We want a tabletop Christmas elf that juggles when you turn a handle. It throws balls from one hand and catches them in the other, and the balls find their own way back for the next throw. People will buy it at Christmas fairs and from our web shop, then put it on a shelf or table in a heated room every December. Ten balls in play, one throw for each turn, at anything from a slow turn up to 60 turns a minute. No motor or battery. I'd like nine throws in ten to be caught, and a dropped ball should roll back into play by itself.

It has to fit a gift box with 210 x 110 mm of floor and 220 mm of height inside, and weigh under 250 g. One finger should turn it, with no more than about 4 N at the handle. Children will turn it backwards and press the throwing arm down, and neither may break it. The owner has to be able to correct a short or long throw at home without taking it apart. Bright colours, no hand painting, and no screws in view when it stands on the table.

We'd make about 100 a year. It's a mid-priced gift, so cost matters, but it must not look or feel cheap. We have a small workshop with a laser cutter, a bench mill and lathe, filament and resin printers, a wood router, a tumbler and hand tools for bending strip and wire. Outside we can go to moulders, casters, sheet-metal shops, spring makers and the usual fastener catalogues.

## Design

## What one throw asks for

I choose 15 mm balls. Solid PLA gives 1.77 cm³ × 1.24 g/cm³ = 2.2 g. A 20 mm ball would weigh 2.4 times as much and widen every track.

The hands are 90.5 mm apart and the ball leaves at 62°. Speed is √(0.0905 × 9.81 / sin 124°) = 1.03 m/s. With the ball 34 mm from the shoulder, the arm must reach 1.03 / 0.034 = 30 rad/s.

The catching mitten is 32.8 mm wide inside its mouth, so the ball may land (32.8 − 15) / 2 = 8.9 mm off centre. That is 10% of range, or 5% of speed. A short throw has less, about 6 mm or 3% of speed, before the falling ball touches the 7 mm near rim. The throw must therefore not depend on how fast somebody cranks.

## Choosing the throw, the lift and the layout

| Choice | Option | Result |
|---|---|---|
| Throw | Crank linked straight to the arm | 60 rpm is 6.3 rad/s; needs 4.8:1 gearing, and a slow turn throws short |
| | **Spring wound by a cam, then released** | Same stored energy at any crank speed |
| Lift, 110 mm | Upright screw | Needs a right-angle drive from the crank |
| | Bucket chain | Over a dozen buckets and pins at an 18 mm pitch |
| | **Two combs of steps, one moving** | Two large pieces and a rocker |
| Place of the lift | Beside the elf | 160 mm base + 101 mm stair = 261 mm, over the limit |
| | **Behind the elf** | Fits a base of 160 × 97 mm |

The ball drops from the mitten down three ramps shaped as a fir tree, crosses the deck into a front trough, and runs through a passage to the stair. A chute brings it forward to the cup. The ways fall 6°, the passage 4°. The deck also falls forward, which returns strays, except from behind the tree, whose back plate bars their way.

The deck's side and rear rims and the troughs' front lips stand 10 mm above the deck. A rolling ball's middle is 7.5 mm up: rims of 5 mm would meet it too low to hold it, and lips 8.5 mm high would end up to 13.5 mm below the deck's edge, so that it could roll out over them.

## Winding and releasing the arm

A snail cam grows from 6.8 to 15.9 mm radius. It rests for 227°, rises for 115° and holds for 18°. It lifts a lever by 17°; an upright pushrod inside the tunic moves 6.8 mm and lowers the arm by 40°. When the lever drops off the cam's step, the arm flies up against a candy cane. The lever's finger then still clears the cam by 1.2 mm, so the cane alone stops the throw.

The spring is a spiral of 0.6 × 5 mm stainless strip. It is always preloaded, which would make a printed spring creep. I estimate its torque at 29 to 51 N mm, so it stores 40 N mm × 0.29 rad = 12 mJ. The ball takes ½ × 0.0022 × 1.03² = 1.2 mJ. Arm, cup and leaf, 7 g taken at 40 mm, need 5 mJ. About half is left for lifting their weight and for dry friction. Its outer leg only rests on its support, so the strip's far side bends with up to twice the torque: 2 × 51 / (5 × 0.6² / 6) = 340 MPa, low for this steel, whose full-hard strip has a tensile strength of about 1300 MPa.

The spring's outer leg rests on an M3 screw reached from below. One turn is 0.5 mm at 13.5 mm from the pivot, or 2° of preload. The cup also slides along the forearm in seven notches, 1 mm apart.

## Lifting one ball a turn

Each turn lifts every ball on the stair by 18.4 mm. An eccentric with 3.7 mm throw swings a rocker, whose fork moves the comb 26 mm. After the sloping treads are allowed for, (26 − 18.4) / 2 − 1.4 = 2.4 mm of overtravel is left at each end. Play in the drive lets the comb hang 1.9 mm low, so its steps sit that much higher on their pin.

The comb tops out 17° before the throw. A ball needs about 0.34 s to roll 43 mm down the chute at 6°. At 60 rpm the arm stays up for 227 / 360 = 0.63 s, so there is time to load. At a slow turn the ball may arrive early; a holly leaf on the shoulder covers the chute while the arm is down.

## Hands that do the wrong thing

Three springy pawls in the crank's hub drive forward and slip backward. A 24-tooth wheel and click hold the camshaft, because the sprung lever would otherwise push the cam back when the hand lets go. A lug on the tunic stops a pressed arm at 46°, 6° beyond its working stroke.

A small child can choke on a 15 mm ball, and balls above the 44.5 mm small-ball limit of EN 71-1 would need tracks three times as wide, too much for the box. I therefore grade the toy for children over three and print the small-ball warning on its box and show it in the web shop. You have still to agree to that age limit.

## What the finger must supply

- **Crank:** winding averages 12 mJ / 2.0 rad = 6 N mm. With peaks, stair and friction I estimate 40 N mm, or 40 / 15 = 2.7 N at the knob.
- **Camshaft:** counting only the 4.6 mm circle between its flats, 40 N mm gives 2.1 MPa.
- **Stair:** about 0.4 N × 60.5 mm = 24 N mm at the rocker.

Bearings are plain and dry. There are no cables, hoses or electrical parts.

## Making a hundred sets

There are 39 printed designs. Moulds for all of them can't be repaid by 100 sets a year, so I print them in filament, each in its final colour.

| Pieces | Material | Process and what it asks |
|---|---|---|
| Frame, feet, tunic | PLA | Printed upright; pointed windows need no support |
| Deck, troughs, passage, chute | PLA | Floor down; fine layers where balls run, except the deck |
| Both stairs, tree | PLA | On their plates, so stair treads are smooth upright walls |
| Cam, eccentric, rocker, lever, pushrod, tail, hub disc, backstop wheel | PLA | Flat and solid |
| Main shaft, shoulder axle | PLA | Lying on a keying flat, layers lengthwise |
| Crank, knob, cap | PLA | Solid, on an end face |
| Throwing arm, fixed arm, sprig, cane | PLA | Lying down; cane solid for the arm's blow |
| Belt, collar, head, brim, hat, pompom, mitten | PLA | Upright |
| Pawl core, click, cup | PETG | Laid so their springy parts flex along the beads |
| Balls | PLA | Solid for equal weight, then tumbled |
| Spiral spring | Stainless spring steel 301 | Coiled from strip |

Bought: seven ISO 2338 dowel pins, a DIN 6799 clip, an M3 × 12 set screw and its lock nut.

## Building from the base up

Feet, passage and troughs are glued to the frame. The sprung lever, pushrod, cam and stair drive go between the ribs, and the shaft slides in from the left. Backstop, clip, crank and knob follow, then the deck, both stairs and the chute. The belted tunic comes down over the pushrod. Shoulder axle, collar, head and hat follow, then sprig, arm, cup, cane, tree and mitten. Flats and keys set the angles of hubs, tunic, head and hat. The camshaft's two flats also let cam and eccentric go on half a turn out, so their direction must be checked.

## Check against the brief

| Target | Verdict |
|---|---|
| 210 × 110 × 220 mm | Met: 187 × 99 × 191 mm over knob cap, feet and pompom |
| Under 250 g | Met: 217 g |
| Ten balls, one throw a turn | Partly missed: layout and cam provide it, but balls can arch at the passage |
| Slow turning to 60 rpm | Timing works on paper; to be tested |
| One finger, 4 N at the handle | One finger alone: missed, as the other hand must steady the toy. Force: estimated 2.7 N; to be tested |
| Nine in ten caught | To be tested; friction sets the result |
| Dropped balls return | Partly missed: rims and lips hold a rolling ball, but one that bounces over their 10 mm can escape; before release, dropping balls must show how high they have to stand, and more height adds weight. A ball behind the tree stays there: the back plate needs a gateway, which isn't in the model yet |
| Backward turning, pressed arm | Freewheel and lug provided; strength to be tested |
| Correcting the throw at home | Met for access, with the balls taken out first: screw from below, cup by hand; the range of correction is to be tested |
| No painting, no screws in view | Met: pieces are printed in their colours, and the only screw sits in a post inside the base |
| Mid-priced | Not costed: printing hours, material, bought parts and assembly must be priced before release |
| Not cheap in look or feel | To be judged on a first printed set |
| Heated room, every December | PLA softens near 60 °C, well above room heat; wear over the years needs an endurance run |

Balls arriving from both troughs together can arch at the passage, and a finger must free them. Before release I must work out how the troughs can stop feeding it face to face, and trials must show that balls no longer arch. The model has neither this change nor rims and lips high enough for every bounce.

Weak spots that remain:

- The toy weighs 2.1 N, less than the estimated push on the knob, so the other hand must steady it. That misses turning by one finger alone: I must work out suction feet or a lighter drive, unless you allow the second hand, which I have yet to ask.
- Glue keeps screws out of view, but replacing the spring means breaking glued joints.
- The freewheel can lose up to 40° before it takes up the drive.

design.py (build123d, millimetres) builds the pieces and their assembly, and ends with product, the parts list, where each made piece names the folder of its shop programs. Part 1 of 2:

FILE: design.py
"""Hand-cranked juggling elf: a printed automaton that throws one ball for each turn of its crank."""

from math import acos, asin, atan, atan2, cos, degrees, dist, hypot, pi, radians, sin, sqrt, tan

from build123d import *


ball_d = 15
play = 0.3  # each side of what slides, and endways on what turns
running = 0.35  # on the diameter of a plain bearing
slot_play = 0.25  # across a slot that drives both ways
glue = 0.1  # each side of a glued spigot, and on the diameter of a glued pin
lead_in = 0.4

# Base
base_l, base_w, wall = 160, 97, 2
base_z, front_top, rear_top = 10.6, 59, 67  # rims and front lips stand above the middle of a ball on the deck
foot_w, foot_h, foot_proud = 8, 14, 1.2
fall = 6  # deck, troughs, ramps and chute
deck_front, deck_z, deck_t, ledge = -30, 48.8, 1.6, 2
window_w, window_sill, window_eaves, window_peak = 12, 17, 36, 45
side_windows = (14, 31)
rear_windows = (-68, -47, 5, 26, 47, 68)
slot_w = 6.6
socket_d, socket_top, socket_depth = 13.4, 63, 13
bracket_t, bracket_z, bracket_foot = 4.5, 44, 39
rib_t, tie_top, guide_wall = 3, 18, 1.6
shaft_boss_r, lever_boss_r, rocker_boss_r = 6.2, 5, 4.5
rib_a, rib_b, rib_c = -32, -17, -9  # left faces
beam_t, pocket_depth = 5, 4

# Troughs and passage
tray_t, lip_from = 1.5, -67
passage_x, passage_w, passage_z, passage_fall, passage_wall = 40, 20, 26.8, 4, 12
passage_floor, apron_end, apron_fall = 1, 13, 20
right_trough_z, right_trough_end, end_wall_h = 30.7, 76.5, 11

# Crank and freewheel
shaft_y, shaft_z, shaft_d, shaft_flat = -4.5, 32, 6, 2.3
hub_d, hub_t, hub_floor, hub_gap = 21, 8, 1.8, 0.3
disc_d, disc_t = 20, 1.6
crank_r, crank_angle, web_d, web_w = 15, 200, 9.4, 7
cap_d, cap_proud = 5.8, 1.6
pin_d, pin_l, cap_depth = 3, 22, 3
knob_d, knob_l, knob_slit, knob_groove = 8.5, 15.4, 1.6, 1.6
core_d = 9
teeth, tooth_root_r, tooth_tip_r = 9, 9.3, 8.4
pawls, pawl_t, pawl_span, pawl_barb = 3, 0.9, 98, 22
wheel_teeth, wheel_root_r, wheel_tip_r, wheel_t = 24, 9, 10.2, 4
click_l, click_t, click_lean, click_foot = 16, 1, 25, 5
clip_groove_d, clip_d, clip_t, clip_collar = 4, 9, 0.7, 2  # DIN 6799

# Cam, lever and spring
cam_r, cam_t, cam_gap, cam_hook, lip_r = 6.8, 4.5, 1.2, 12, 0.4
cam_rest, cam_rise, cam_hold = 227, 115, 18  # degrees of one turn
cam_phase = 135  # turned since the last throw
lever_y, lever_z, lever_t, lever_hub_d, lever_pin_d, lever_pin_l = 22, 39, 4, 11, 4, 18
nose_r, stud_y, stud_z = 0.8, -3.5, 52
spring_t, spring_b, spring_r, spring_step, spring_arcs = 0.6, 5, 7, 1.25, 5
spring_bend, spring_tab, spring_leg, spring_preload, slit_w = 2.4, 2.2, 16.8, 25, 0.8
trim_y, trim_d, trim_l, trim_travel, post_w = 35.5, 3, 12, 3, 10  # ISO 4026 screw that sets the spring
nut_z, nut_flats, nut_body, nut_h = 16.8, 5.5, 2.4, 4  # ISO 10511
stud_d, rod_t, rod_w, rod_rim, rod_foot, rod_top, guide_top = 3.5, 4, 4, 2.3, 29, 131, 43
rod_pin_d, foot_pin_l, head_pin_l = 2, 14, 8

# Stair
steps, step_w, step_rise, step_depth, step_gap, step_tilt = 6, 8.4, 18.4, 16.5, 0.4, 10
step_lead = 0.8
stair_x, stair_z, stroke, guard = 32.2, 20.3, 26, 10
stair_front, fixed_plate_t, moving_plate_t = 25.6, 3, 1.5
rail_x, rail_root, rail_tip, rail_neck, rail_h, rail_top, head_depth = -65.5, 2.4, 5, 0.7, 2.5, 128.5, 9
pad_r, pad_span, pad_low, pad_high = 22, 36, 89, 106
stem_x, stem_w, stem_t, stem_clear = -24.2, 5.6, 4, 3
panel_x, panel_low, panel_high, flange_y = -72.6, 107.5, 131.5, 31
rocker_y, rocker_t, rocker_rim, fork_over, rocker_pin_d, rocker_pin_l = -22, 4.4, 3.5, 3.5, 3, 12
stair_pin_y, stair_lug_r, eccentric_d, eccentric_phase = 38.5, 4, 16, 140
chute_left, chute_right, chute_bend, chute_flare, chute_mouth = -68.5, -51, 2.2, 4, -9.4
chute_wall, chute_h, chute_floor, chute_lean, fin_h = 2, 7.5, 1.3, 5, 18
chute_notch = 3.5

# Elf
elf_x, elf_y = -15.8, 5
hem_r, neck_r, tunic_wall, tunic_top = 21.5, 19.5, 2, 119.2
spigot_h, spigot_t, key_w = 3, 1.8, 3
belt_z, belt_h, belt_t = 81.2, 6.2, 1.1
collar_r, collar_z, collar_wall, collar_gutter = 20.7, 118, 1.6, 122
collar_valley, collar_peak, collar_points, collar_phase = 124.6, 126.8, 12, 18
head_r, head_z, head_h = 15, 126, 14
head_bore, crown_d, neck_spigot, head_spigot = 19, 22, 4, 2.4
eye_angle, eye_z, eye_r, cheek_z, cheek_r, ear_reach, ear_t = 20, 5.7, 2.9, 3.5, 3.4, 19.5, 2.2
locks, lock_pitch, lock_z, lock_d, lock_l = 7, 9, 9.5, 1.5, 2.6
nose_sections = [(0.3, 12.4, 2.2, 1.1), (2, 13.2, 2.2, 2.6), (6.2, 13.2, 0.9, 1.5)]  # height, distance from the axis, half width, half depth
brim_r, brim_h = 16.8, 6.2
hat_r, hat_band, hat_tip_r, hat_h, hat_lean, hat_wall = 15, 0.8, 2.9, 37, 13.7, 2.5
pompom_d, pompom_rise, peg_d = 9.4, 3.3, 3

# Throwing arm
throw_y = -21.5  # the plane of cup, cane, mitten and ramps
shoulder_x, shoulder_z, swing = -29.5, 114, 40
full_swing, stop_angle, stop_r, stop_t = 46, 219, 29, 4  # where a hand that presses the arm down is stopped
axle_d, axle_flat, axle_from, axle_to = 5, 1.9, -21, 14
tail_r, tail_t, tail_hub_d, tail_tip_d, tail_neck = 10, 3.8, 7.4, 5, 3
boss_d, bearing_d, bearing_l, bearing_front = 12, 10.4, 6.5, -9.9
bearing_block = 7
gusset_x, gusset_t, nib_angle, nib_z = -32.5, 2.5, 260, 103.3
gusset_outline = [(-5, 110), (bearing_front, 110), (bearing_front, 107.4), (-19, 107.4), (-19, 106), (-16, 105.6), (-7, 95.3), (-5, 95.3)]
arm_t, arm_w, upper_arm, upper_arm_angle, forearm, forearm_angle = 5, 6, 21.5, 9.5, 33.2, 27
notches, notch_pitch, notch_w, notch_depth, pip_preload = 7, 1, 0.95, 0.5, 0.2
cup_at, cup_rise, cup_r, cup_wall, cup_front, cup_rear = 16.8, 13.8, 9.75, 1.5, 9, 8.1
scoop_r, scoop_z, scoop_flare, scoop_fall = 8.2, 14.2, 0.6, 5
block_l, block_floor, block_front, block_rear = 10.4, 1.3, 8.5, 4.2
finger_t, finger_w, finger_slit, finger_root = 0.9, 6.2, 0.6, 1.3
tip_slit, tip_slit_l = 1.2, 4  # the slit widens over the finger's tip
stop_pin_d, stop_pin_l, stop_pin_proud = 2, 6, 2
sprig_t, leaf_t, taper_from, taper_to = 4.8, 3, 9, 24
sprig_outline = [(-3.8, 3), (-27, 31), (-23, 34.5), (-22.5, 37.5), (-21, 38), (-20, 37), (-17, 38), (-16, 40.5), (-14, 41), (-13, 39.5), (-9, 40.5), (-8, 42.5), (-6, 43), (-4.5, 41.5), (-2.5, 41), (-1, 39), (1.5, 36), (-1, 33.5), (-2, 30.5), (-5.5, 30.5), (-6.5, 28.5), (-10.5, 29.5), (-12, 26.5), (-15, 27.5), (-16.5, 26), (-0.3, 9.3), (-1, 8.2), (0, 7.5), (0, 3)]

# Cane, mitten and tree
cane_lean, cane_shank, cane_hook_r, cane_hook = 8.6, 89, 4.4, 162
cane_r, cane_top_r, cane_tip_r, cane_flat, cane_at = 4.4, 3.4, 1.8, 3.2, 32
mitten_x, mitten_z, throat_r, throat_h, mouth_r, mouth_h, mitten_wall = 31, 110, 11.3, 7.5, 19, 18.5, 2.2
low_rim, high_rim, low_span, high_span, rim_flare = 7, 12, 120, 134, 7
lug_reach, lug_w, lug_h = 13.5, 9, 12
fixed_arm_angle, fixed_arm_t = -27.5, 4
fixed_arm_root, fixed_arm_end, tenon_w, tenon_h = 18, 43.5, 6, 4
fixed_arm_outline = [(fixed_arm_root, 114.5), (20, 114.5), (33, 110), (40.5, 117), (fixed_arm_end, 117), (fixed_arm_end, 111.5), (34, 102.5), (20, 107), (fixed_arm_root, 107)]
tree_back, tree_t, tree_front, tree_tabs, tab_w = -12, 2, -31, (32, 62), 8
tree_outline = [(16.8, 50), (16.8, 52), (19, 58), (22.5, 57), (22.5, 70), (17.5, 69), (19, 76), (22.5, 74), (33, 84.5), (24, 82.5), (19, 81), (20.5, 88), (22.5, 86.5), (33, 100), (29, 104), (26.5, 104), (26.5, 110), (39, 110), (46, 120.5), (74, 85.5), (74, 72), (66, 69), (74, 61), (74, 50)]
ramps = [(21.5, 93, 49.5), (74, 74.3, 50), (24, 55.7, 50.5)]  # high end, its height, low end
ramp_lip, ramp_flat = 7.3, 12.7
left_wall = (22.5, 1.5, 84)  # left face, thickness and top
right_wall = (73.1, 2.4, 102)

# Worked out from the sizes above
ON_BED = (Align.CENTER, Align.CENTER, Align.MIN)
CORNER = (Align.MIN, Align.MIN, Align.MIN)
ball_r, grade = ball_d / 2, tan(radians(fall))
inner_x, inner_y = base_l / 2 - wall, base_w / 2 - wall
passage_left, passage_right = passage_x - passage_w / 2, passage_x + passage_w / 2
stair_rear = inner_y - play
stair_left = stair_x - (2 * steps - 1) * step_w - step_gap
tread_drop = (step_w - step_gap) * tan(radians(step_tilt))
rocker_ratio = (stair_pin_y - rocker_y) / (shaft_y - rocker_y)
# The moving stair's weight takes up the play of its drive, so its steps are set that much higher on their pin
stair_sag = (running / 2 + glue + slot_play / 2) * rocker_ratio + play / 2 * (rocker_ratio - 1) + slot_play / 2
overtravel = (stroke - step_rise) / 2 - tread_drop - stair_sag
lever_x, rocker_x = rib_a + rib_t + play, rib_b + rib_t + play
rod_x, beside_cam = rib_b - play - rod_t / 2, lever_x + cam_t + play
spring_x = (lever_x + cam_t + rib_b) / 2
spring_out = spring_r + spring_arcs * spring_step
trim_z = lever_z - spring_out - spring_t / 2
wheel_x = rib_c + rib_t + play
clip_x = wheel_x + wheel_t + play
shaft_end = -base_l / 2 - hub_gap - hub_t - play - disc_t
sprig_y = bearing_front - play - sprig_t


def polar(r, angle, centre=(0, 0)):
    return centre[0] + r * cos(radians(angle)), centre[1] + r * sin(radians(angle))


def turned(point, angle, centre=(0, 0)):
    """The point after a clockwise turn about the centre."""
    return polar(dist(point, centre), bearing(centre, point) - angle, centre)


def bearing(start, end):
    return degrees(atan2(end[1] - start[1], end[0] - start[0]))


def moved(points, origin):
    return [(a - origin[0], b - origin[1]) for a, b in points]


def front(y):
    """A sketch plane seen from the front: x across, z up, extruding forward."""
    return Plane.XZ.offset(-y)


def side(x):
    """A sketch plane seen from the right: y across, z up, extruding to the right."""
    return Plane.YZ.offset(x)


def deck_top(y):
    return deck_z + (y - deck_front) * grade


def deck_under(y):
    return deck_top(y) - deck_t / cos(radians(fall))


def left_trough_under(x):
    return passage_z + (passage_left - x) * grade


def right_trough_under(x):
    return right_trough_z + (x - passage_right) * grade


def passage_under(y):
    return passage_z - (y + base_w / 2) * tan(radians(passage_fall))


def tunic_r(z):
    return hem_r + (neck_r - hem_r) * (z - hem_z) / (tunic_top - hem_z)


def flatted(d, flat, gap=0, rotation=0):
    """A round section with a keying flat underneath, larger all round by the gap."""
    with BuildSketch() as section:
        Circle(d / 2 + gap)
        with Locations(polar(flat + gap, rotation - 90)):
            Rectangle(2 * d, d, rotation, align=(Align.CENTER, Align.MAX), mode=Mode.SUBTRACT)
    return section.sketch


def shaft_section(gap=0):
    """The main shaft's section: two flats key its hubs."""
    with BuildSketch() as section:
        Circle(shaft_d / 2 + gap)
        Rectangle(2 * shaft_d, 2 * (shaft_flat + gap), mode=Mode.INTERSECT)
    return section.sketch


def rail_section(gap=0):
    """In plan, the dovetail that guides the top of the moving stair."""
    face = stair_rear - moving_plate_t
    with BuildSketch() as section:
        flank = [(rail_root / 2, face), (rail_root / 2, face - rail_neck), (rail_tip / 2, face - rail_h)]
        Polygon(*[(rail_x - a, y) for a, y in flank], *[(rail_x + a, y) for a, y in reversed(flank)], align=None)
        if gap:
            offset(amount=gap)
    return section.sketch


def pointed_window():
    half = window_w / 2
    with BuildSketch() as window:
        Polygon((-half, window_sill), (half, window_sill), (half, window_eaves), (0, window_peak), (-half, window_eaves), align=None)
    return window.sketch


def laid_flat(part, lean):
    """A piece that leans in the product, in its own frame, where its underside is level."""
    with BuildPart() as laid:
        add(part, rotation=tuple(-angle for angle in lean))
    return laid.part


def wedge_step(right, top):
    """Corners of one stair step: tread, sloping underside, and riser with a lead-in for its neighbour."""
    left, tip = right - step_w + step_gap, top - step_depth
    return [(right, top), (left, top - tread_drop), (left, top - tread_drop - 1.2), (right - 2 * step_lead, tip), (right - step_lead, tip), (right, tip + 2 * step_lead)]


hem_z = deck_top(elf_y)
deck_plane = Plane((0, deck_front, deck_z), x_dir=(1, 0, 0), z_dir=(0, -sin(radians(fall)), cos(radians(fall))))
to_front, to_rear, to_left, to_right = (fall, 0, 0), (-passage_fall, 0, 0), (0, -fall, 0), (0, fall, 0)
shaft_at, lever_at = (shaft_y, shaft_z), (lever_y, lever_z)

# The lever swings as far as the pushrod needs to lower the arm
rod_stroke = 2 * tail_r * sin(radians(swing / 2))
full_stroke = rod_stroke / 2 + tail_r * sin(radians(full_swing - swing / 2))
tail_tip = polar(tail_r, -swing / 2, (shoulder_x, shoulder_z))
foot_pin_z = stud_z - (stud_d + rod_pin_d) / 2 - slot_play
head_pin_z = tail_tip[1] + sqrt(((tail_tip_d + rod_pin_d) / 2) ** 2 - (rod_x - tail_tip[0]) ** 2)
stud_at, nose_at = (stud_y, stud_z), (shaft_y - nose_r, shaft_z + cam_r + cam_gap + nose_r)
stud_r = dist(stud_at, lever_at)
lever_swing, full_lever = [degrees(asin((stud_z + lift - lever_z) / stud_r) - asin((stud_z - lever_z) / stud_r)) for lift in (rod_stroke, full_stroke)]
cam_top_r = dist(turned(nose_at, lever_swing, lever_at), shaft_at) - nose_r

# The eccentric throws as far as the rocker needs for the stair's stroke
rocker_swing = degrees(atan(stroke / 2 / (stair_pin_y - rocker_y)))
throw = (shaft_y - rocker_y) * sin(radians(rocker_swing))


def lift_at(turn):
    """The moving stair's height above its lowest place, so many degrees of the crank from here."""
    centre = polar(throw, 90 - eccentric_phase - turn, shaft_at)
    return stroke / 2 + (stair_pin_y - rocker_y) * (centre[1] - shaft_z) / (centre[0] - rocker_y)


eccentric_at = polar(throw, 90 - eccentric_phase, shaft_at)
rocker_angle = bearing((rocker_y, shaft_z), eccentric_at)
stair_lift = lift_at(0)
stair_pin_z = shaft_z - stroke / 2 + stair_lift
fixed_steps = [(stair_x - (2 * k - 1) * step_w - step_gap, stair_z + k * step_rise + tread_drop) for k in range(1, steps + 1)]
moving_steps = [(stair_x - 2 * k * step_w - step_gap, stair_z + k * step_rise - overtravel + stair_lift) for k in range(steps)]
landing_y = stair_rear - moving_plate_t - ball_r
chute_z = fixed_steps[-1][1] - chute_floor - (stair_left - chute_left) * tan(radians(chute_lean)) - (landing_y - chute_mouth) * grade

elbow = polar(upper_arm, 180 + upper_arm_angle)
cane_foot = polar(socket_depth, cane_lean - 90, (-base_l / 2, socket_top))
crank_pin = polar(crank_r, crank_angle)
cup_travel, cup_seat = (notches - 1) * notch_pitch / 2, scoop_z - (scoop_r - ball_r) / cos(radians(scoop_fall))
pip_x, pip_z = block_l / 2 - 1, arm_w / 2 - notch_depth - pip_preload
click_tip = (shaft_y - wheel_root_r - click_t / 2 - play, shaft_z - glue)
click_root = polar(click_l, 270 - click_lean, click_tip)
stop_pin_place = Location((-block_l / 2 - cup_travel - stop_pin_d / 2, arm_t / 2 + stop_pin_proud, 0), (90, 0, 0))


def on_forearm(along, above):
    """From the shoulder, a point so far out along the forearm and so far above its middle."""
    return polar(above, 90 - forearm_angle, polar(along, 180 - forearm_angle, elbow))


def make_frame():
    with BuildPart() as frame:
        with BuildSketch(Plane.XY.offset(base_z)):
            RectangleRounded(base_l, base_w, 0.8)
            Rectangle(2 * inner_x, 2 * inner_y, mode=Mode.SUBTRACT)
        extrude(amount=rear_top - base_z)
        # The side walls fall with the deck
        knee = base_w / 2 - (rear_top - front_top) / grade
        with BuildSketch(side(0)):
            Polygon((-base_w, front_top), (knee, front_top), (base_w / 2, rear_top), (-base_w, rear_top + 1), align=None)
        extrude(amount=base_l, both=True, mode=Mode.SUBTRACT)
        # The front wall is cut down to carry the troughs
        with BuildSketch(front(-inner_y)):
            sill = passage_under(-inner_y)
            Polygon((lip_from, rear_top), (lip_from, left_trough_under(lip_from)), (passage_left - glue, left_trough_under(passage_left - glue)), (passage_left - glue, sill), (passage_right + 1, sill), (passage_right + 4, right_trough_under(passage_right + 4)), (inner_x, right_trough_under(inner_x)), (inner_x, rear_top), align=None)
        extrude(amount=wall, mode=Mode.SUBTRACT)
        # Windows
        with BuildSketch(side(0)):
            with Locations([(y, 0) for y in side_windows]):
                add(pointed_window())
        extrude(amount=base_l, both=True, mode=Mode.SUBTRACT)
        with BuildSketch(front(base_w / 2)):
            with Locations([(x, 0) for x in rear_windows]):
                add(pointed_window())
        extrude(amount=wall, mode=Mode.SUBTRACT)
        # Ledges under the deck
        for way, start in ((-1, deck_front + 2), (1, deck_front + 8)):
            seat = Plane(deck_plane.from_local_coords((way * inner_x, (start - deck_front), -deck_t)), x_dir=(1, 0, 0), z_dir=-deck_plane.y_dir)
            with BuildSketch(seat):
                Polygon((0, 0), (-way * ledge, 0), (-way * ledge, -0.6), (0, -ledge - 1), align=None)
            extrude(amount=start - inner_y - 1)
        for start, end in ((-inner_x, stem_x), (passage_right + 1, inner_x)):
            with BuildSketch(side(start)):
                Polygon((inner_y, deck_under(inner_y)), (inner_y - ledge, deck_under(inner_y - ledge)), (inner_y - ledge, deck_under(inner_y) - 0.8), (inner_y, deck_under(inner_y) - ledge - 1), align=None)
            extrude(amount=end - start)
        with BuildSketch(front(deck_front - 2)):
            top = right_trough_under(inner_x)
            Polygon((inner_x, top), (inner_x - 5, right_trough_under(inner_x - 5)), (inner_x - 5, top - 1.5), (inner_x, top - 7), align=None)
        extrude(amount=inner_y + deck_front - 2)
        # Bracket and socket of the cane
        with BuildSketch(front(throw_y)):
            out = -base_l / 2 - bracket_t
            Polygon((-inner_x - 1, front_top), (out, front_top), (out, bracket_z), (-base_l / 2, bracket_foot), (-inner_x - 1, bracket_foot), align=None)
        extrude(amount=base_w / 2 + throw_y)
        with BuildSketch(front(throw_y)):
            Polygon((-base_l / 2, socket_top), (-base_l / 2 - socket_d / 2, socket_top), (-base_l / 2 - socket_d / 2, bracket_z + 2.5), (-base_l / 2, bracket_foot), align=None)
        revolve(axis=Axis((-base_l / 2, throw_y, 0), (0, 0, 1)))
        with BuildSketch(Plane((cane_foot[0], throw_y, cane_foot[1]), x_dir=(cos(radians(cane_lean)), 0, sin(radians(cane_lean))), z_dir=(-sin(radians(cane_lean)), 0, cos(radians(cane_lean))))):
            add(flatted(2 * cane_r, cane_flat, glue, 180))
        extrude(amount=socket_depth + 2, mode=Mode.SUBTRACT)
        with BuildSketch(side(-base_l / 2)):
            with Locations(shaft_at):
                Circle(crank_r + web_d / 2 + play)
        extrude(amount=-socket_d, mode=Mode.SUBTRACT)  # room for the crank
        # Bearing ribs
        rib_front = [(shaft_y, shaft_z + shaft_boss_r - 0.2), (rocker_y, shaft_z + rocker_boss_r), (rocker_y - rocker_boss_r, shaft_z), (rocker_y - rocker_boss_r, tie_top), (-inner_y, tie_top), (-inner_y, base_z)]
        for x in (rib_a, rib_b):
            with BuildSketch(side(x)):
                Polygon(*rib_front, (inner_y, base_z), (inner_y, tie_top), (lever_y + lever_boss_r, tie_top), (lever_y + lever_boss_r, lever_z), (lever_y - lever_boss_r, lever_z), align=None)
                with Locations(lever_at):
                    Circle(lever_boss_r)
                with Locations(shaft_at):
                    Circle(shaft_boss_r)
            extrude(amount=rib_t)
            with BuildSketch(front(deck_front + 3)):
                Polygon((x, base_z), (x + rib_t, base_z), (x + rib_t, left_trough_under(x + rib_t)), (x, left_trough_under(x)), align=None)
            extrude(amount=7)  # seat of the left trough
        with BuildSketch(side(rib_c)):
            Polygon(*rib_front, (stair_front, base_z), (stair_front, tie_top), (shaft_y + shaft_boss_r, tie_top), (shaft_y + shaft_boss_r, shaft_z), align=None)
            with Locations(shaft_at):
                Circle(shaft_boss_r)
        extrude(amount=rib_t)
        # Beam under the passage, with the pocket of the fixed stair
        with BuildSketch(side(rib_c)):
            Polygon((stair_front - beam_t, base_z), (stair_front, base_z), (stair_front, passage_under(stair_front) - glue), (stair_front - beam_t, passage_under(stair_front - beam_t) - glue), align=None)
        extrude(amount=inner_x - rib_c)
        with Locations((rib_c, stair_front, base_z)):
            Box(passage_right + 3 - rib_c, fixed_plate_t, tie_top - base_z, align=CORNER)
        with Locations((rib_c + rib_t - glue, stair_front, tie_top - pocket_depth)):
            Box(passage_right - rib_c - rib_t + 2 * glue, fixed_plate_t, pocket_depth, align=CORNER, mode=Mode.SUBTRACT)
        # Post of the screw that sets the spring, with a slot for its nut and a channel for the spring's leg
        with Locations((spring_x, trim_y, base_z)):
            Box(nut_flats + 2 * guide_wall, post_w, trim_z + 2 * trim_travel - base_z, align=ON_BED)
            Cylinder((trim_d + lead_in) / 2, trim_z, align=ON_BED, mode=Mode.SUBTRACT)
        with Locations((spring_x, trim_y + nut_flats / sqrt(3) + glue, nut_z)):
            Box(nut_flats + play, post_w, nut_h + 2 * glue, align=(Align.CENTER, Align.MAX, Align.MIN), mode=Mode.SUBTRACT)
        with Locations((spring_x, trim_y, nut_z)):
            Box(nut_flats + play, trim_d + lead_in, trim_z - trim_travel - nut_z, align=ON_BED, mode=Mode.SUBTRACT)
        with Locations((spring_x, trim_y, trim_z - trim_travel - play)):
            Box(nut_flats + play, post_w, trim_l, align=ON_BED, mode=Mode.SUBTRACT)
        # Pocket of the backstop's click
        with Locations((rib_c + rib_t, click_root[0], base_z)):
            Box(wheel_t + 2 * play + guide_wall, click_foot + 2 * guide_wall, click_root[1] - base_z, align=(Align.MIN, Align.CENTER, Align.MIN))
        with Locations((wheel_x - glue, click_root[0], click_root[1] - click_foot)):
            Box(wheel_t + 2 * glue, click_foot + 2 * glue, click_foot, align=(Align.MIN, Align.CENTER, Align.MIN), mode=Mode.SUBTRACT)
        # Lower guide of the pushrod
        with Locations((beside_cam, elf_y, base_z)):
            Box(rib_b + rib_t - beside_cam, rod_w + 2 * (play + guide_wall), guide_top - base_z, align=(Align.MIN, Align.CENTER, Align.MIN))
        with Locations((rod_x, elf_y, rod_foot - 2)):
            Box(rod_t + 2 * play, rod_w + 2 * play, guide_top, align=ON_BED, mode=Mode.SUBTRACT)
        # Sleeve of the stair's stem
        with BuildSketch(Plane.XY.offset(base_z)):
            with Locations((stem_x, inner_y)):
                Rectangle(stem_w + 2 * (play + guide_wall), stem_t + 2 * play + guide_wall, align=(Align.CENTER, Align.MAX))
        extrude(amount=deck_under(stair_rear - stem_t - 2) - base_z)
        with Locations((stem_x, inner_y, base_z)):
            Box(stem_w + 2 * play, stem_t + 2 * play, rear_top, align=(Align.CENTER, Align.MAX, Align.MIN), mode=Mode.SUBTRACT)
        # Bores: the core's journal at the foot of the slot, the shaft, and two ISO 2338 pins
        with BuildSketch(side(-base_l / 2)):
            with Locations(shaft_at):
                Circle((core_d + running) / 2)
                Rectangle(slot_w, rear_top, align=(Align.CENTER, Align.MIN))
        extrude(amount=wall + ledge, mode=Mode.SUBTRACT)
        for first, last, at, d in ((rib_a, rib_c, shaft_at, shaft_d + running), (rib_a, rib_b, lever_at, lever_pin_d + glue), (rib_b, rib_c, (rocker_y, shaft_z), rocker_pin_d + glue)):
            with BuildSketch(side(first)):
                with Locations(at):
                    Circle(d / 2)
            extrude(amount=last + rib_t - first, mode=Mode.SUBTRACT)
    return frame.part


def make_foot():
    """Origin under the frame's corner."""
    with BuildPart() as foot:
        with BuildSketch() as angle:
            with Locations((-foot_proud, -foot_proud)):
                Rectangle(foot_w, wall + 2 * foot_proud, align=Align.MIN)
                Rectangle(wall + 2 * foot_proud, foot_w, align=Align.MIN)
            fillet(angle.vertices(), 0.6)
        extrude(amount=foot_h)
        chamfer(foot.edges().group_by(Axis.Z)[0], lead_in)
        with Locations((-glue, -glue, base_z)):
            Box(foot_w, wall + 2 * glue, foot_h, align=CORNER, mode=Mode.SUBTRACT)
            Box(wall + 2 * glue, foot_w, foot_h, align=CORNER, mode=Mode.SUBTRACT)
    return foot.part


def on_deck(y):
    """How far up the deck's slope the place y lies."""
    return (y - deck_front) / cos(radians(fall))


def make_deck():
    """Origin in the middle of the top face's front edge."""
    depth = on_deck(inner_y) - 0.3
    plumb = (0, sin(radians(fall)), cos(radians(fall)))
    with BuildPart() as deck:
        with BuildSketch():
            Rectangle(2 * (inner_x - glue), depth, align=(Align.CENTER, Align.MIN))
            for left, y in ((rib_c + rib_t - play, stair_front), (stem_x, stair_front + fixed_plate_t)):
                with Locations((left, on_deck(y) - 0.3)):
                    Rectangle(passage_right + 0.5 - left, depth, align=Align.MIN, mode=Mode.SUBTRACT)
            with Locations((stem_x, on_deck(stair_rear - stem_t) - 0.6)):
                Rectangle(stem_w + 3 * play, depth, align=(Align.CENTER, Align.MIN), mode=Mode.SUBTRACT)
            with Locations((-base_l / 2, on_deck(throw_y))):
                Circle(socket_d / 2 + play, mode=Mode.SUBTRACT)
            with Locations([(x, on_deck(tree_back + tree_t / 2) - 0.1) for x in tree_tabs]):
                Rectangle(tab_w + 2 * glue, tree_t + 4 * glue, mode=Mode.SUBTRACT)
        extrude(amount=-deck_t)
        # Keyed spigot of the tunic, open for lever and pushrod
        spigot_r = hem_r - tunic_wall - 2 * glue
        axis = Plane((elf_x, on_deck(elf_y), 0), x_dir=(1, 0, 0), z_dir=plumb)
        with Locations(axis):
            Cylinder(spigot_r, 2 * spigot_h + 4)
        split(bisect_by=Plane.XY.offset(spigot_h), keep=Keep.BOTTOM)
        split(bisect_by=Plane.XY.offset(-deck_t), keep=Keep.TOP)
        with BuildSketch(axis):
            Circle(spigot_r)
            with Locations((lever_x - elf_x - 1, 0)):
                Rectangle(cam_t + 2, 2 * hem_r, align=(Align.MIN, Align.CENTER), mode=Mode.INTERSECT)
            Circle(spigot_r - spigot_t)
        extrude(amount=4 * spigot_h, both=True, mode=Mode.SUBTRACT)
        with Locations((elf_x + spigot_r, on_deck(elf_y), 0)):
            Box(4 * spigot_t, key_w + 2 * play, spigot_h, align=ON_BED, mode=Mode.SUBTRACT)
    return deck.part


def make_left_trough():
    """Origin under the front corner of its low end."""
    length, width = inner_x - glue + passage_left, base_w / 2 + deck_front + tray_t
    lip_l, floor = passage_left - lip_from - 2 * glue, tray_t / cos(radians(fall))
    with BuildPart() as trough:
        with BuildSketch(front(width)):
            Polygon((-glue, glue * grade), (-glue, deck_under(deck_front) - passage_z), (-length, deck_under(deck_front) - passage_z), (-length, length * grade), align=None)
        extrude(amount=tray_t)
        # Floor inside the frame, and floor over its sill
        for run, start in ((length, wall + glue), (lip_l, 0)):
            with BuildSketch(front(width)):
                Polygon((-glue, glue * grade), (-glue, glue * grade + floor), (-run, run * grade + floor), (-run, run * grade), align=None)
            extrude(amount=width - start)
        # Front lip, level with the frame's corner
        with BuildSketch(front(tray_t)):
            Polygon((-glue, glue * grade), (-glue, front_top - passage_z), (-lip_l, front_top - passage_z), (-lip_l, lip_l * grade), align=None)
        extrude(amount=tray_t)
    return laid_flat(trough.part, to_right)


def make_right_trough():
    """Origin under the front corner of its low end."""
    length, width = right_trough_end - passage_right, base_w / 2 + deck_front + tray_t
    floor = tray_t / cos(radians(fall))
    with BuildPart() as trough:
        with BuildSketch(front(width)):
            Polygon((glue, glue * grade), (glue, deck_under(deck_front) - right_trough_z), (length, deck_under(deck_front) - right_trough_z), (length, length * grade), align=None)
        extrude(amount=tray_t)
        # Floor and end wall
        for low, start, high in ((glue, 0, floor), (length - tray_t, tray_t, end_wall_h)):
            with BuildSketch(front(width)):
                Polygon((low, low * grade), (low, low * grade + high), (length, length * grade + high), (length, length * grade), align=None)
            extrude(amount=width - start)
        # Front lip, level with the left trough's
        with BuildSketch(front(tray_t)):
            Polygon((glue, glue * grade), (glue, front_top - right_trough_z), (length, front_top - right_trough_z), (length, length * grade), align=None)
        extrude(amount=tray_t)
    return laid_flat(trough.part, to_left)


def make_passage():
    """Origin under the middle of its front edge."""
    length, opening, drop = base_w / 2 + stair_front - glue, base_w / 2 + deck_front, tan(radians(passage_fall))
    with BuildPart() as passage:
        with BuildSketch(side(-passage_w / 2)):
            Polygon((0, 0), (length, -length * drop), (length, passage_wall - length * drop), (opening, passage_wall - opening * drop), (opening, passage_floor - opening * drop), (tray_t, passage_floor - tray_t * drop), (tray_t, front_top - passage_z), (0, front_top - passage_z), align=None)
        extrude(amount=passage_w)
        with BuildSketch(side(tray_t - passage_w / 2)):
            Polygon((opening, passage_floor - opening * drop), (length, passage_floor - length * drop), (length, 2 * passage_wall), (opening, 2 * passage_wall), align=None)
        extrude(amount=passage_w - 2 * tray_t, mode=Mode.SUBTRACT)
        # Behind the lip, a steep apron sends a ball from either trough into the mouth before the next one comes
        with BuildSketch(side(-passage_w / 2)):
            foot = passage_floor - apron_end * drop
            Polygon((tray_t, foot), (apron_end, foot), (tray_t, foot + (apron_end - tray_t) * tan(radians(apron_fall))), align=None)
        extrude(amount=passage_w)
    return laid_flat(passage.part, to_rear)


def chute_under(y):
    return chute_z + (y - chute_mouth) * grade


def make_fixed_stair():
    """Origin on the plate's front face, at the edge of the landing."""
    origin, foot, rear = (stair_x, stair_z), tie_top - pocket_depth, stair_rear - stem_t - step_gap - stair_front
    doorway, rail_rear = passage_left + tray_t, stair_rear - moving_plate_t - step_gap - stair_front
    landing_end = stair_z + (passage_right - stair_x) * tan(radians(step_tilt))
    head_x, notch_x = chute_left - chute_wall, chute_right + chute_wall + glue
    head_top, rim = chute_under(stair_front), chute_under(stair_front) + chute_h - 0.5
    saw_tooth = [corner for right, top in fixed_steps[-2:1:-1] for corner in ((right - step_w + step_gap, top + step_rise - step_depth), *wedge_step(right, top)[2:4])]
    with BuildPart() as stair:
        with BuildSketch(front(0)):
            Polygon(*moved([(rib_c + rib_t, foot), (passage_right, foot), (passage_right, landing_end), origin, (doorway, stair_z), (doorway, stair_z + step_rise + guard), (notch_x + 3.5, rim), (notch_x, rim), (notch_x, head_top), (head_x, head_top), (head_x, head_top - head_depth), wedge_step(*fixed_steps[-1])[3], *saw_tooth, (rib_c + rib_t, saw_tooth[-1][1])], origin), align=None)
        extrude(amount=-fixed_plate_t)
        with BuildSketch(front(0)):
            for step in fixed_steps[:-1]:
                Polygon(*moved(wedge_step(*step), origin), align=None)
            # Landing at the end of the passage
            Polygon(*moved([origin, (stair_x, foot), (stair_x + tray_t, foot), (stair_x + tray_t, stair_z - tray_t), (passage_right, landing_end - 2), (passage_right, landing_end + guard), (passage_right - tray_t, landing_end + guard), (passage_right - tray_t, landing_end - 0.25)], origin), align=None)
        extrude(amount=-rear)
        # The top step carries the chute
        with BuildSketch(front(0)):
            Polygon(*moved([(stair_left, rim), (head_x, rim), (head_x, head_top - head_depth), *wedge_step(*fixed_steps[-1])[3:]], origin), align=None)
        extrude(amount=-rail_rear)
        with BuildSketch(side(head_x - stair_x)):
            Polygon((0, head_top - stair_z), (rail_rear, head_top + rail_rear * grade - stair_z), (rail_rear, rim + 1 - stair_z), (0, rim + 1 - stair_z), align=None)
        extrude(amount=notch_x - head_x, mode=Mode.SUBTRACT)
        # Groove for the moving stair's rail, and saddle for the tunic's pad
        with BuildSketch(Plane((-stair_x, -stair_front, 0))):
            add(rail_section(play))
            with Locations((elf_x, elf_y)):
                Circle(pad_r + glue)
        extrude(amount=rim, mode=Mode.SUBTRACT)
    return stair.part


def make_moving_stair():
    """Origin on the plate's rear face, level with the stair pin, in the middle of the stem."""
    origin, length = (stem_x, stair_pin_z), stair_rear - stair_front - fixed_plate_t - step_gap
    first, last, lug = moving_steps[0], moving_steps[-1], moving_steps[2]
    saw_tooth = [corner for right, top in moving_steps[-2::-1] for corner in ((right - step_w + step_gap, top + step_rise - step_depth), *wedge_step(right, top)[2:4])]
    top_edge = [(passage_x + 4, first[1] - step_depth), (passage_x + 4, first[1] + 13), (first[0] + 2 * guard / 3, first[1] + 13), (first[0], first[1] + 2 * guard), (last[0] + 4, panel_high)]
    with BuildPart() as stair:
        with BuildSketch(front(0)):
            Polygon(*moved([*top_edge, (panel_x, panel_high), (panel_x, panel_low), (last[0] - step_w - 2, panel_low), wedge_step(*last)[3], *saw_tooth], origin), align=None)
        extrude(amount=moving_plate_t)
        with BuildSketch(front(0)):
            for step in moving_steps:
                Polygon(*moved(wedge_step(*step), origin), align=None)
        extrude(amount=length)
        with BuildSketch(front(0)):
            with Locations((0, stem_clear + stair_lift - stair_pin_z)):
                Rectangle(stem_w, moving_steps[3][1] - tread_drop - stem_clear - stair_lift, align=(Align.CENTER, Align.MIN))
        extrude(amount=stem_t)
        chamfer(stair.edges().filter_by(lambda e: abs(e.center().X) < stem_w).group_by(Axis.Z)[0].filter_by(lambda e: e.center().Y < -1), 2 * lead_in)
        # End flange, which slides past the chute
        with BuildSketch(side(panel_x - stem_x)):
            Polygon(*moved([(stair_rear, panel_low), (stair_rear, panel_high), (flange_y, panel_high - 1), (flange_y, panel_low + 13), (stair_rear - 2, panel_low)], (stair_rear, stair_pin_z)), align=None)
        extrude(amount=moving_plate_t)
        # Rail
        with BuildSketch(Plane((-stem_x, -stair_rear, panel_low - stair_pin_z))):
            add(rail_section())
        extrude(amount=rail_top - panel_low)
        # Hanger and lug for the ISO 2338 pin
        with BuildSketch(side(lug[0] - stem_x)):
            Rectangle(stem_t, lug[1] - tread_drop - stair_pin_z, align=(Align.MAX, Align.MIN))
            with Locations((stair_pin_y - stair_rear, 0)):
                Circle(stair_lug_r)
                Rectangle(stair_rear - stair_pin_y, 2 * stair_lug_r, align=(Align.MIN, Align.CENTER))
                Circle((rocker_pin_d + glue) / 2, mode=Mode.SUBTRACT)
        extrude(amount=rib_c - lug[0])
    return stair.part


def make_chute():
    """Origin under the left corner of its mouth."""
    head, rear = stair_front + fixed_plate_t - chute_mouth, stair_rear - moving_plate_t - step_gap - chute_mouth
    width, landing = chute_right - chute_left, stair_left - chute_left
    with BuildPart() as chute:
        with BuildSketch(side(-chute_wall)):
            Polygon((0, 0), (rear, rear * grade), (rear, rear * grade + fin_h), (rear - 2, rear * grade + fin_h), (head - 1, (head - 1) * grade + chute_h), (0, chute_h), align=None)
        extrude(amount=width + chute_flare + 2 * chute_wall)
        with BuildSketch():
            Polygon((chute_bend - chute_wall, 0), (width + chute_flare + chute_wall, 0), (width + chute_wall, head - 3), (width + chute_wall, head), (landing, head), (landing, rear), (-chute_wall, rear), (-chute_wall, head - 3), align=None)
        extrude(amount=2 * fin_h, mode=Mode.INTERSECT)
        # The floor leans to the left, so that a ball can't roll back onto the stair
        floor = Plane((0, 0, chute_floor), x_dir=(1, 0, tan(radians(chute_lean))), z_dir=(-tan(radians(chute_lean)), -grade, 1))
        with BuildSketch():
            Polygon((chute_bend, 0), (width + chute_flare, 0), (width, head - 3), (width, rear), (0, rear), (0, head - 3), align=None)
        way = extrude(amount=2 * fin_h, mode=Mode.PRIVATE)
        add(split(way, floor, Keep.TOP, mode=Mode.PRIVATE), mode=Mode.SUBTRACT)
        # It ends short of the mouth, so that a ball drops into the cup clear of the sprig's stem
        add(split(way, front(chute_notch), Keep.TOP, mode=Mode.PRIVATE), mode=Mode.SUBTRACT)
        with BuildSketch(Plane((-chute_left, -chute_mouth, 0))):
            add(rail_section(play))
        extrude(amount=2 * fin_h, mode=Mode.SUBTRACT)
    return laid_flat(chute.part, to_front)


def make_main_shaft():
    with BuildPart() as shaft:
        with BuildSketch(side(0)):
            add(shaft_section())
        extrude(amount=clip_x + clip_t + clip_collar - shaft_end)
        chamfer(shaft.faces().filter_by(Axis.X).edges(), lead_in)
        # Groove of the DIN 6799 clip
        with BuildSketch(side(clip_x - slot_play - shaft_end)):
            Circle(shaft_d)
            Circle(clip_groove_d / 2, mode=Mode.SUBTRACT)
        extrude(amount=clip_t + slot_play, mode=Mode.SUBTRACT)
    return shaft.part


def make_hub_disc():
    with BuildPart() as disc:
        with BuildSketch(side(0)):
            Circle(disc_d / 2)
        extrude(amount=disc_t)
        chamfer(disc.faces().sort_by(Axis.X)[0].edges(), lead_in)
        with BuildSketch(side(0)):
            add(shaft_section(glue))
        extrude(amount=disc_t, mode=Mode.SUBTRACT)
    return disc.part


def make_crank():
    """Origin on the axis, in the face toward the frame. The pocket has the freewheel's ratchet teeth."""
    pitch = 360 / teeth
    with BuildPart() as crank:
        with BuildSketch(side(0)):
            Circle(hub_d / 2)
            Rectangle(crank_r, web_w, crank_angle, align=(Align.MIN, Align.CENTER))
            with Locations(crank_pin):
                Circle(web_d / 2)
        extrude(amount=-hub_t)
        chamfer(crank.faces().filter_by(Axis.X).edges(), lead_in)
        with BuildSketch(side(-hub_t)):
            with BuildLine():
                for k in range(teeth):
                    ThreePointArc(polar(tooth_root_r, k * pitch), polar((tooth_root_r + tooth_tip_r) / 2, (k - 0.5) * pitch), polar(tooth_tip_r, (k - 1) * pitch))
                    Line(polar(tooth_tip_r, k * pitch), polar(tooth_root_r, k * pitch))
            make_face()
        extrude(amount=hub_t - hub_floor, mode=Mode.SUBTRACT)
        with BuildSketch(side(0)):
            Circle((core_d + running) / 2)
        extrude(amount=-hub_floor, mode=Mode.SUBTRACT)
        # Seat of the ISO 2338 pin that the knob turns on
        with BuildSketch(side(-hub_t)):
            with Locations(crank_pin):
                Circle((pin_d + glue) / 2)
        extrude(amount=pin_l - knob_l - 2 * play, mode=Mode.SUBTRACT)
    return crank.part


def make_knob():
    with BuildPart() as knob:
        with BuildSketch(side(0)):
            Circle(knob_d / 2)
        extrude(amount=-knob_l)
        chamfer(knob.edges().filter_by(GeomType.CIRCLE), lead_in)
        # Bore, and recess for the cap
        for d, depth in ((pin_d + play, knob_l), (cap_d + 2 * play, cap_depth)):
            with BuildSketch(side(-knob_l)):
                Circle(d / 2)
            extrude(amount=depth, mode=Mode.SUBTRACT)
        # Groove along its side
        with BuildSketch(side(0)):
            with Locations(polar(knob_d / 2, crank_angle)):
                Rectangle(2 * knob_groove, knob_slit, crank_angle)
        extrude(amount=-knob_l, mode=Mode.SUBTRACT)
    return knob.part


def make_knob_cap():
    """Origin on the end of the crank's pin."""
    with BuildPart() as cap:
        with BuildSketch(side(-cap_proud)):
            Circle(cap_d / 2)
        extrude(amount=cap_proud + cap_depth)
        chamfer(cap.edges().sort_by(Axis.X)[0], lead_in)
        with BuildSketch(side(0)):
            Circle((pin_d + glue) / 2)
        extrude(amount=cap_depth, mode=Mode.SUBTRACT)
    return cap.part


def make_backstop_wheel():
    """. With the click it holds the camshaft, so that a crank turned backward only slips."""
    pitch = 360 / wheel_teeth
    with BuildPart() as wheel:
        with BuildSketch(side(0)):
            Polygon(*[polar(r, k * pitch - land) for k in range(wheel_teeth) for r, land in ((wheel_tip_r, pitch / 5), (wheel_tip_r, 0), (wheel_root_r, 0), (wheel_root_r, -pitch / 5))], align=None)
            add(shaft_section(glue), mode=Mode.SUBTRACT)
        extrude(amount=wheel_t)
    return wheel.part


def make_click():
    """. Origin at the root of its leaf."""
    tip = moved([click_tip], click_root)[0]
    half = click_t / 2 / cos(radians(click_lean))
    with BuildPart() as click:
        with BuildSketch(side(0)) as leaf:
            RectangleRounded(click_foot, click_foot, 0.8, align=(Align.CENTER, Align.MAX))
            Polygon((-half, 0), (half, 0), (tip[0] + half, tip[1]), (tip[0] - half, tip[1]), align=None)
            fillet(leaf.vertices().group_by(Axis.Y)[-1], 0.35)
        extrude(amount=wheel_t)
    return click.part


def make_pawl_core():
    """. Origin on the axis, in the face toward the disc. Its sleeve is the journal of crank and shaft."""
    outer = tooth_tip_r - play
    inner, width = outer - pawl_t, hub_t - hub_floor - play
    with BuildPart() as core:
        with BuildSketch(side(0)) as pawl:
            with BuildLine():
                root, tip = -pawl_span, -0.3
                Line(polar(inner, tip), polar(tooth_root_r - glue, tip))
                Line(polar(tooth_root_r - glue, tip), polar(outer, -pawl_barb))
                RadiusArc(polar(outer, -pawl_barb), polar(outer, root - 12), outer)
                Polyline(polar(outer, root - 12), polar(core_d / 2 - 0.5, root - 24), polar(core_d / 2 - 0.5, root + 8), polar(inner, root + 4))
                RadiusArc(polar(inner, root + 4), polar(inner, tip), -inner)
            make_face()
            corners = pawl.vertices().sort_by_distance
            fillet(corners(polar(tooth_root_r, tip))[:1] + corners(polar(inner, root + 4))[:1], 0.4)
            with PolarLocations(0, pawls):
                add(pawl.face())
        extrude(amount=width)
        with BuildSketch(side(0)):
            Circle(core_d / 2)
        extrude(amount=hub_t + hub_gap + wall + 1)
        chamfer(core.faces().sort_by(Axis.X)[-1].edges(), lead_in)
        with BuildSketch(side(0)):
            add(shaft_section(glue))
        extrude(amount=2 * hub_t, mode=Mode.SUBTRACT)
    return core.part


def cam_point(turn, lever_angle):
    """Where the middle of the lever's nose lies on the cam, so far after the throw."""
    return turned(moved([turned(nose_at, lever_angle, lever_at)], shaft_at)[0], cam_phase - turn)


def make_snail_cam():
    """. A snail with a cosine rise, which meets the nose at the end of the rest, and a hooked step."""
    slack = degrees(cam_gap / dist(nose_at, lever_at))
    early = acos(1 - 2 * slack / (lever_swing + slack)) / pi
    span = cam_rise / (1 - early)

    def flank(t):
        a, b, c = [cam_point(cam_rest + cam_rise - span * (1 - u), (lever_swing + slack) * (1 - cos(pi * u)) / 2 - slack) for u in (t - 0.001, t, t + 0.001)]
        return polar(nose_r, bearing(a, c) + 90, b)

    rise = [flank(k / 16) for k in range(17)]
    lip_angle = bearing((0, 0), cam_point(cam_rest + cam_rise + cam_hold, lever_swing))
    lip, root = polar(cam_top_r, lip_angle), polar(cam_r, lip_angle - cam_hook)
    with BuildPart() as cam:
        with BuildSketch(side(0)) as snail:
            with BuildLine():
                Spline(*rise)
                RadiusArc(rise[-1], lip, -cam_top_r)
                Line(lip, root)
                ThreePointArc(root, polar(cam_r, lip_angle + cam_rest / 2), rise[0])
            make_face()
            fillet(snail.vertices().sort_by_distance(lip)[0], lip_r)
        extrude(amount=cam_t)
        with BuildSketch(side(0)):
            Circle(core_d / 2 + 0.5)
        extrude(amount=rib_b - play - lever_x)
        with BuildSketch(side(0)):
            add(shaft_section(glue))
        extrude(amount=rib_b - lever_x, mode=Mode.SUBTRACT)
    return cam.part


def make_eccentric():
    with BuildPart() as eccentric:
        with BuildSketch(side(0)):
            with Locations(moved([eccentric_at], shaft_at)):
                Circle(eccentric_d / 2)
        extrude(amount=rocker_t)
        chamfer(eccentric.edges().filter_by(GeomType.CIRCLE), lead_in)
        with BuildSketch(side(0)):
            add(shaft_section(glue))
        extrude(amount=rocker_t, mode=Mode.SUBTRACT)
    return eccentric.part


def make_rocker():
    """. Origin on its pivot: a slot for the eccentric, a fork for the stair pin."""
    near, far, yoke = shaft_y - rocker_y, stair_pin_y - rocker_y, eccentric_d + slot_play
    with BuildPart() as rocker:
        with BuildSketch(side(0)):
            Circle(rocker_boss_r)
            upper = [(far + fork_over, stair_lug_r), (near + throw + 5, yoke / 2), (near - throw, yoke / 2), (0, rocker_boss_r)]
            Polygon(*upper, *[(a, -b) for a, b in reversed(upper)], align=None)
            with Locations((near, 0)):
                SlotCenterToCenter(2 * throw + 2 * play, yoke + 2 * rocker_rim)
                SlotCenterToCenter(2 * throw + 2 * play, yoke, mode=Mode.SUBTRACT)
            with Locations((far + fork_over - 0.5, 0)):
                SlotCenterToCenter(2 * fork_over, rocker_pin_d + slot_play, mode=Mode.SUBTRACT)
            Circle((rocker_pin_d + play) / 2, mode=Mode.SUBTRACT)
        extrude(amount=rocker_t)
    return rocker.part


def make_lever():
    """. Origin on its pivot. It arches over the cam and hangs a finger on it."""
    with BuildPart() as lever:
        with BuildSketch(side(0)):
            Polygon(*moved([(shaft_y, shaft_z + 10), (shaft_y, stud_z + 3.5), (stud_y + 6, stud_z + 3), (lever_y + 3, lever_z + 4.5), (lever_y, lever_z - 5), (lever_y - 12, lever_z - 2)], lever_at), align=None)
            with Locations(moved([shaft_at], lever_at)):
                Circle(cam_top_r + 1, mode=Mode.SUBTRACT)
            Polygon(*moved([(shaft_y, nose_at[1]), (shaft_y, stud_z + 3.5), (shaft_y - 2, stud_z + 3.5), (shaft_y - 3.6, stud_z + 1.5), (shaft_y - 3.6, stud_z - 4), polar(nose_r, 195, nose_at)], lever_at), align=None)
            with Locations(moved([nose_at], lever_at)):
                Circle(nose_r)
        extrude(amount=lever_t)
        hub_l = rib_b - play - lever_x
        with BuildSketch(side(0)):
            Circle(lever_hub_d / 2)
        extrude(amount=hub_l)
        with BuildSketch(side(0)):
            Circle((lever_pin_d + play) / 2)
        extrude(amount=hub_l, mode=Mode.SUBTRACT)
        # Slit for the spring's inner end
        with BuildSketch(side(hub_l)):
            with Locations((spring_r - spring_bend - spring_tab - glue, -spring_bend)):
                Rectangle(spring_r, slit_w, align=(Align.MIN, Align.CENTER))
        extrude(amount=spring_x - spring_b / 2 - lever_x - hub_l, mode=Mode.SUBTRACT)
        with BuildSketch(side(0)):
            with Locations(moved([stud_at], lever_at)):
                Circle(stud_d / 2)
        extrude(amount=hub_l)
        chamfer(lever.faces().filter_by(Axis.X).group_by(Axis.X)[-1].sort_by(SortBy.AREA)[0].edges(), lead_in)
    return lever.part

def make_spiral_spring():
    """. Half turns of strip about the lever's pivot, a tab inside, and outside a leg that lies on the setting screw."""
    with BuildPart() as spring:
        with BuildSketch(side(0)):
            with BuildLine():
                start = (spring_r - spring_bend, -spring_bend)
                Line((start[0] - spring_tab, start[1]), start)
                RadiusArc(start, (spring_r, 0), -spring_bend)
                for k in range(spring_arcs):
                    CenterArc((k % 2 * spring_step, 0), spring_r + k * spring_step, 180 * k, 180)
                CenterArc((spring_step, 0), spring_out, 180, 90)
                Line((spring_step, -spring_out), (spring_step + spring_leg, -spring_out))
            trace(line_width=spring_t)
        extrude(amount=spring_b / 2, both=True)
    return spring.part


def make_pushrod():
    """. Origin on its axis, level with the lever's stud. A fork at each end pushes; its ISO 2338 cross pin pulls."""
    near, far = stud_y - stud_d / 2 - play - elf_y, turned(stud_at, full_lever, lever_at)[0] + stud_d / 2 + play - elf_y
    low, seat, gap = foot_pin_z - 2.5 - stud_z, tail_tip[1] - tail_tip_d / 2 - slot_play - stud_z, tail_t + 2 * play
    with BuildPart() as rod:
        with BuildSketch(side(0)):
            with Locations((0, rod_foot - stud_z)):
                Rectangle(rod_w, rod_top - rod_foot, align=(Align.CENTER, Align.MIN))
            Polygon((0, low), (0, stud_d + 2 * rod_rim), (near - rod_rim, stud_d / 2 + rod_rim), (near - rod_rim, low), align=None)
            Polygon((near, low), (-rod_w / 2, low), (-rod_w / 2, low + 4), (far, low + 5), (far, stud_d / 2), (near, stud_d / 2), align=None, mode=Mode.SUBTRACT)
            with Locations((0, seat - rod_rim)):
                RectangleRounded(gap + 2 * rod_rim, head_pin_z - stud_z - seat + 2 * rod_rim + 1, 1.5, align=(Align.CENTER, Align.MIN))
            with Locations((0, seat)):
                Rectangle(gap, head_pin_z - stud_z - seat + rod_pin_d / 2, align=(Align.CENTER, Align.MIN), mode=Mode.SUBTRACT)
        extrude(amount=rod_t / 2, both=True)
        ends = rod.faces().sort_by(Axis.Z)
        chamfer(ends[0].edges() + ends[-1].edges(), 2 * lead_in)
        with BuildSketch(front(0)):
            with Locations((0, foot_pin_z - stud_z), (0, head_pin_z - stud_z)):
                Circle((rod_pin_d + glue) / 2)
        extrude(amount=foot_pin_l, both=True, mode=Mode.SUBTRACT)
    return rod.part


def make_tail():
    """. Origin on the shoulder's axis."""
    with BuildPart() as tail:
        with BuildSketch(front(0)):
            Circle(tail_hub_d / 2)
            with Locations(Rot(Z=-swing / 2)):
                Polygon((0, 0.2 - tail_hub_d / 2), (tail_r - 2, -tail_neck / 2), (tail_r - 2, tail_neck / 2), (0, tail_hub_d / 2 - 0.2), align=None)
            with Locations(polar(tail_r, -swing / 2)):
                Circle(tail_tip_d / 2)
            add(flatted(axle_d, axle_flat, glue), mode=Mode.SUBTRACT)
        extrude(amount=tail_t / 2, both=True)
    return tail.part


def make_shoulder_axle():
    with BuildPart() as axle:
        with BuildSketch(front(0)):
            add(flatted(axle_d, axle_flat))
        extrude(amount=axle_from - axle_to)
        chamfer(axle.faces().filter_by(Axis.Y).edges(), lead_in)
    return axle.part


def make_throwing_arm():
    """Origin on the shoulder's axis, in the plane of the throw."""
    half = arm_w / 2
    mitre = half / cos(radians((forearm_angle + upper_arm_angle) / 2))
    knee = 90 - (forearm_angle - upper_arm_angle) / 2
    with BuildPart() as arm:
        with BuildSketch(front(0)) as bar:
            Polygon(polar(half, 90 + upper_arm_angle), polar(mitre, knee, elbow), on_forearm(forearm, half), on_forearm(forearm, -half), polar(-mitre, knee, elbow), polar(-half, 90 + upper_arm_angle), align=None)
            fillet(bar.vertices().sort_by(Axis.X)[:4], 0.6)
        extrude(amount=arm_t / 2, both=True)
        boss_end = sprig_y - throw_y
        with BuildSketch(front(boss_end)):
            Circle(boss_d / 2)
        extrude(amount=boss_end + arm_t / 2)
        chamfer(arm.faces().sort_by(Axis.Y)[0].edges(), lead_in)
        with BuildSketch(front(boss_end)):
            add(flatted(axle_d, axle_flat, glue))
        extrude(amount=sprig_y - axle_from, mode=Mode.SUBTRACT)
        # Notches of the cup's detent, its inner stop and the hole for its outer one
        x, z = on_forearm(cup_at, 0)
        seat = Location((x, 0, z), (0, forearm_angle, 0))
        with BuildSketch(Plane(seat * front(0).location)):
            with Locations((pip_x, half)):
                with GridLocations(notch_pitch, 0, notches, 1):
                    Polygon((-notch_w / 2, 0), (0, -notch_depth), (notch_w / 2, 0), align=None)
        extrude(amount=arm_t / 2, both=True, mode=Mode.SUBTRACT)
        with Locations(seat * Pos(block_l / 2 + cup_travel, arm_t / 2)):
            Box(2, cup_wall, arm_w - 2, align=(Align.MIN, Align.MIN, Align.CENTER))
        with Locations(seat * stop_pin_place):
            Cylinder((stop_pin_d + glue) / 2, stop_pin_l, align=ON_BED, mode=Mode.SUBTRACT)
    return arm.part


def make_sprig():
    """The shutter: with the arm down, its leaf covers the chute's mouth."""
    with BuildPart() as sprig:
        with BuildSketch(front(0)) as leaf:
            Polygon(*sprig_outline, align=None)
            fillet(leaf.vertices().filter_by(lambda v: v.Y > 25), 0.7)
            Circle(bearing_d / 2)
            add(flatted(axle_d, axle_flat, glue), mode=Mode.SUBTRACT)
        extrude(amount=-sprig_t)
        # The stem thins out to the leaf, which the ball flies past
        with BuildSketch(side(0)):
            Polygon((0, taper_from), (sprig_t - leaf_t, taper_to), (sprig_t - leaf_t, 2 * taper_to), (0, 2 * taper_to), align=None)
        extrude(amount=2 * taper_to, both=True, mode=Mode.SUBTRACT)
    return sprig.part


def make_cup():
    """Origin in the middle of the forearm, under the ball; x runs toward the elbow."""
    floor, roof, bar_t = -arm_w / 2 - 0.05, arm_w / 2 + 0.25, arm_t + play
    slit_floor = pip_z - play - glue
    with BuildPart() as cup:
        with BuildSketch(front(cup_rear)):
            with Locations((0, cup_rise)):
                Circle(cup_r)
                Rectangle(2 * cup_r, cup_r, align=(Align.CENTER, Align.MIN), mode=Mode.SUBTRACT)
        extrude(amount=cup_front + cup_rear)
        with Locations((0, -block_front, floor - block_floor)):
            Box(block_l, block_front + block_rear, cup_rise - 2, align=(Align.CENTER, Align.MIN, Align.MIN))
        # The scoop is flared to the rear, where the chute feeds it, and falls to its front wall, so that the ball stays in
        scoop = Plane((0, 0, scoop_z)).rotated((scoop_fall, 0, 0))
        with BuildSketch(scoop):
            Polygon((0, -ball_r - glue), (scoop_r, -ball_r - glue), (scoop_r, cup_rear - 4), (scoop_r + scoop_flare, cup_rear), (scoop_r + scoop_flare, cup_rear + 2), (0, cup_rear + 2), align=None)
        revolve(axis=Axis(scoop.origin, scoop.y_dir), mode=Mode.SUBTRACT)
        # The way of the forearm
        with Locations((0, 0, floor)):
            Box(block_l, bar_t, roof - floor, align=ON_BED, mode=Mode.SUBTRACT)
        # Its roof is a springy finger whose pip is preloaded into the notches
        with BuildSketch(front(cup_rear)):
            with Locations((finger_root - block_l / 2, slit_floor)):
                Rectangle(2 * block_l, roof + finger_t + finger_slit - slit_floor, align=Align.MIN)
            with Locations((block_l / 2, roof + finger_t)):
                Polygon((-tip_slit_l, 0), (0, 0), (0, tip_slit), (-tip_slit_l, finger_slit), align=None)
        extrude(amount=cup_rear + bar_t / 2, mode=Mode.SUBTRACT)
        with BuildSketch(front(block_rear)):
            flank = notch_w / 2 * (roof - pip_z) / notch_depth
            Polygon((-block_l / 2, roof), (pip_x - flank, roof), (pip_x, pip_z), (pip_x + flank, roof), (pip_x + flank, roof + finger_t), (-block_l / 2, roof + finger_t), align=None)
        extrude(amount=finger_w)
    return cup.part


def make_cane():
    """Origin at its foot; the tip is cut parallel to the forearm, which strikes it."""
    hook_start = polar(cane_shank, 90 + cane_lean)
    centre = polar(cane_hook_r, cane_lean, hook_start)
    hook_end = polar(cane_hook_r, 180 + cane_lean - cane_hook, centre)
    heading = 90 + cane_lean - cane_hook
    stop = moved([on_forearm(cane_at, arm_w / 2)], (cane_foot[0] - shoulder_x, cane_foot[1] - shoulder_z))[0]
    tip = polar(dist(hook_end, stop) + 2, bearing(hook_end, stop), hook_end)

    def across(point, angle):
        x, z = polar(1, angle)
        return Plane((point[0], 0, point[1]), x_dir=(0, 1, 0), z_dir=(x, 0, z))

    with BuildPart() as cane:
        with BuildSketch(across((0, 0), 90 + cane_lean)):
            Circle(cane_r)
        extrude(amount=socket_depth + 2)
        fillet(cane.edges().filter_by(GeomType.CIRCLE).sort_by(Axis.Z)[0], 2 * lead_in)
        # The shank and the tip both taper
        shank = [(polar(socket_depth + 2, 90 + cane_lean), cane_r), (hook_start, cane_top_r)]
        for angle, sections in ((90 + cane_lean, shank), (heading, [(hook_end, cane_top_r), (tip, cane_tip_r)])):
            for point, r in sections:
                with BuildSketch(across(point, angle)):
                    Circle(r)
            loft()
        with BuildSketch(across(hook_start, 90 + cane_lean)):
            Circle(cane_top_r)
        revolve(axis=Axis((centre[0], 0, centre[1]), (0, 1, 0)), revolution_arc=cane_hook)
        with Locations(across(stop, 90 - forearm_angle)):
            Box(2 * cane_r, 2 * cane_r, cane_r, align=(Align.CENTER, Align.CENTER, Align.MAX), mode=Mode.SUBTRACT)
        # A flat along the back keys it in the socket
        split(bisect_by=front(cane_flat), keep=Keep.TOP)
    return cane.part
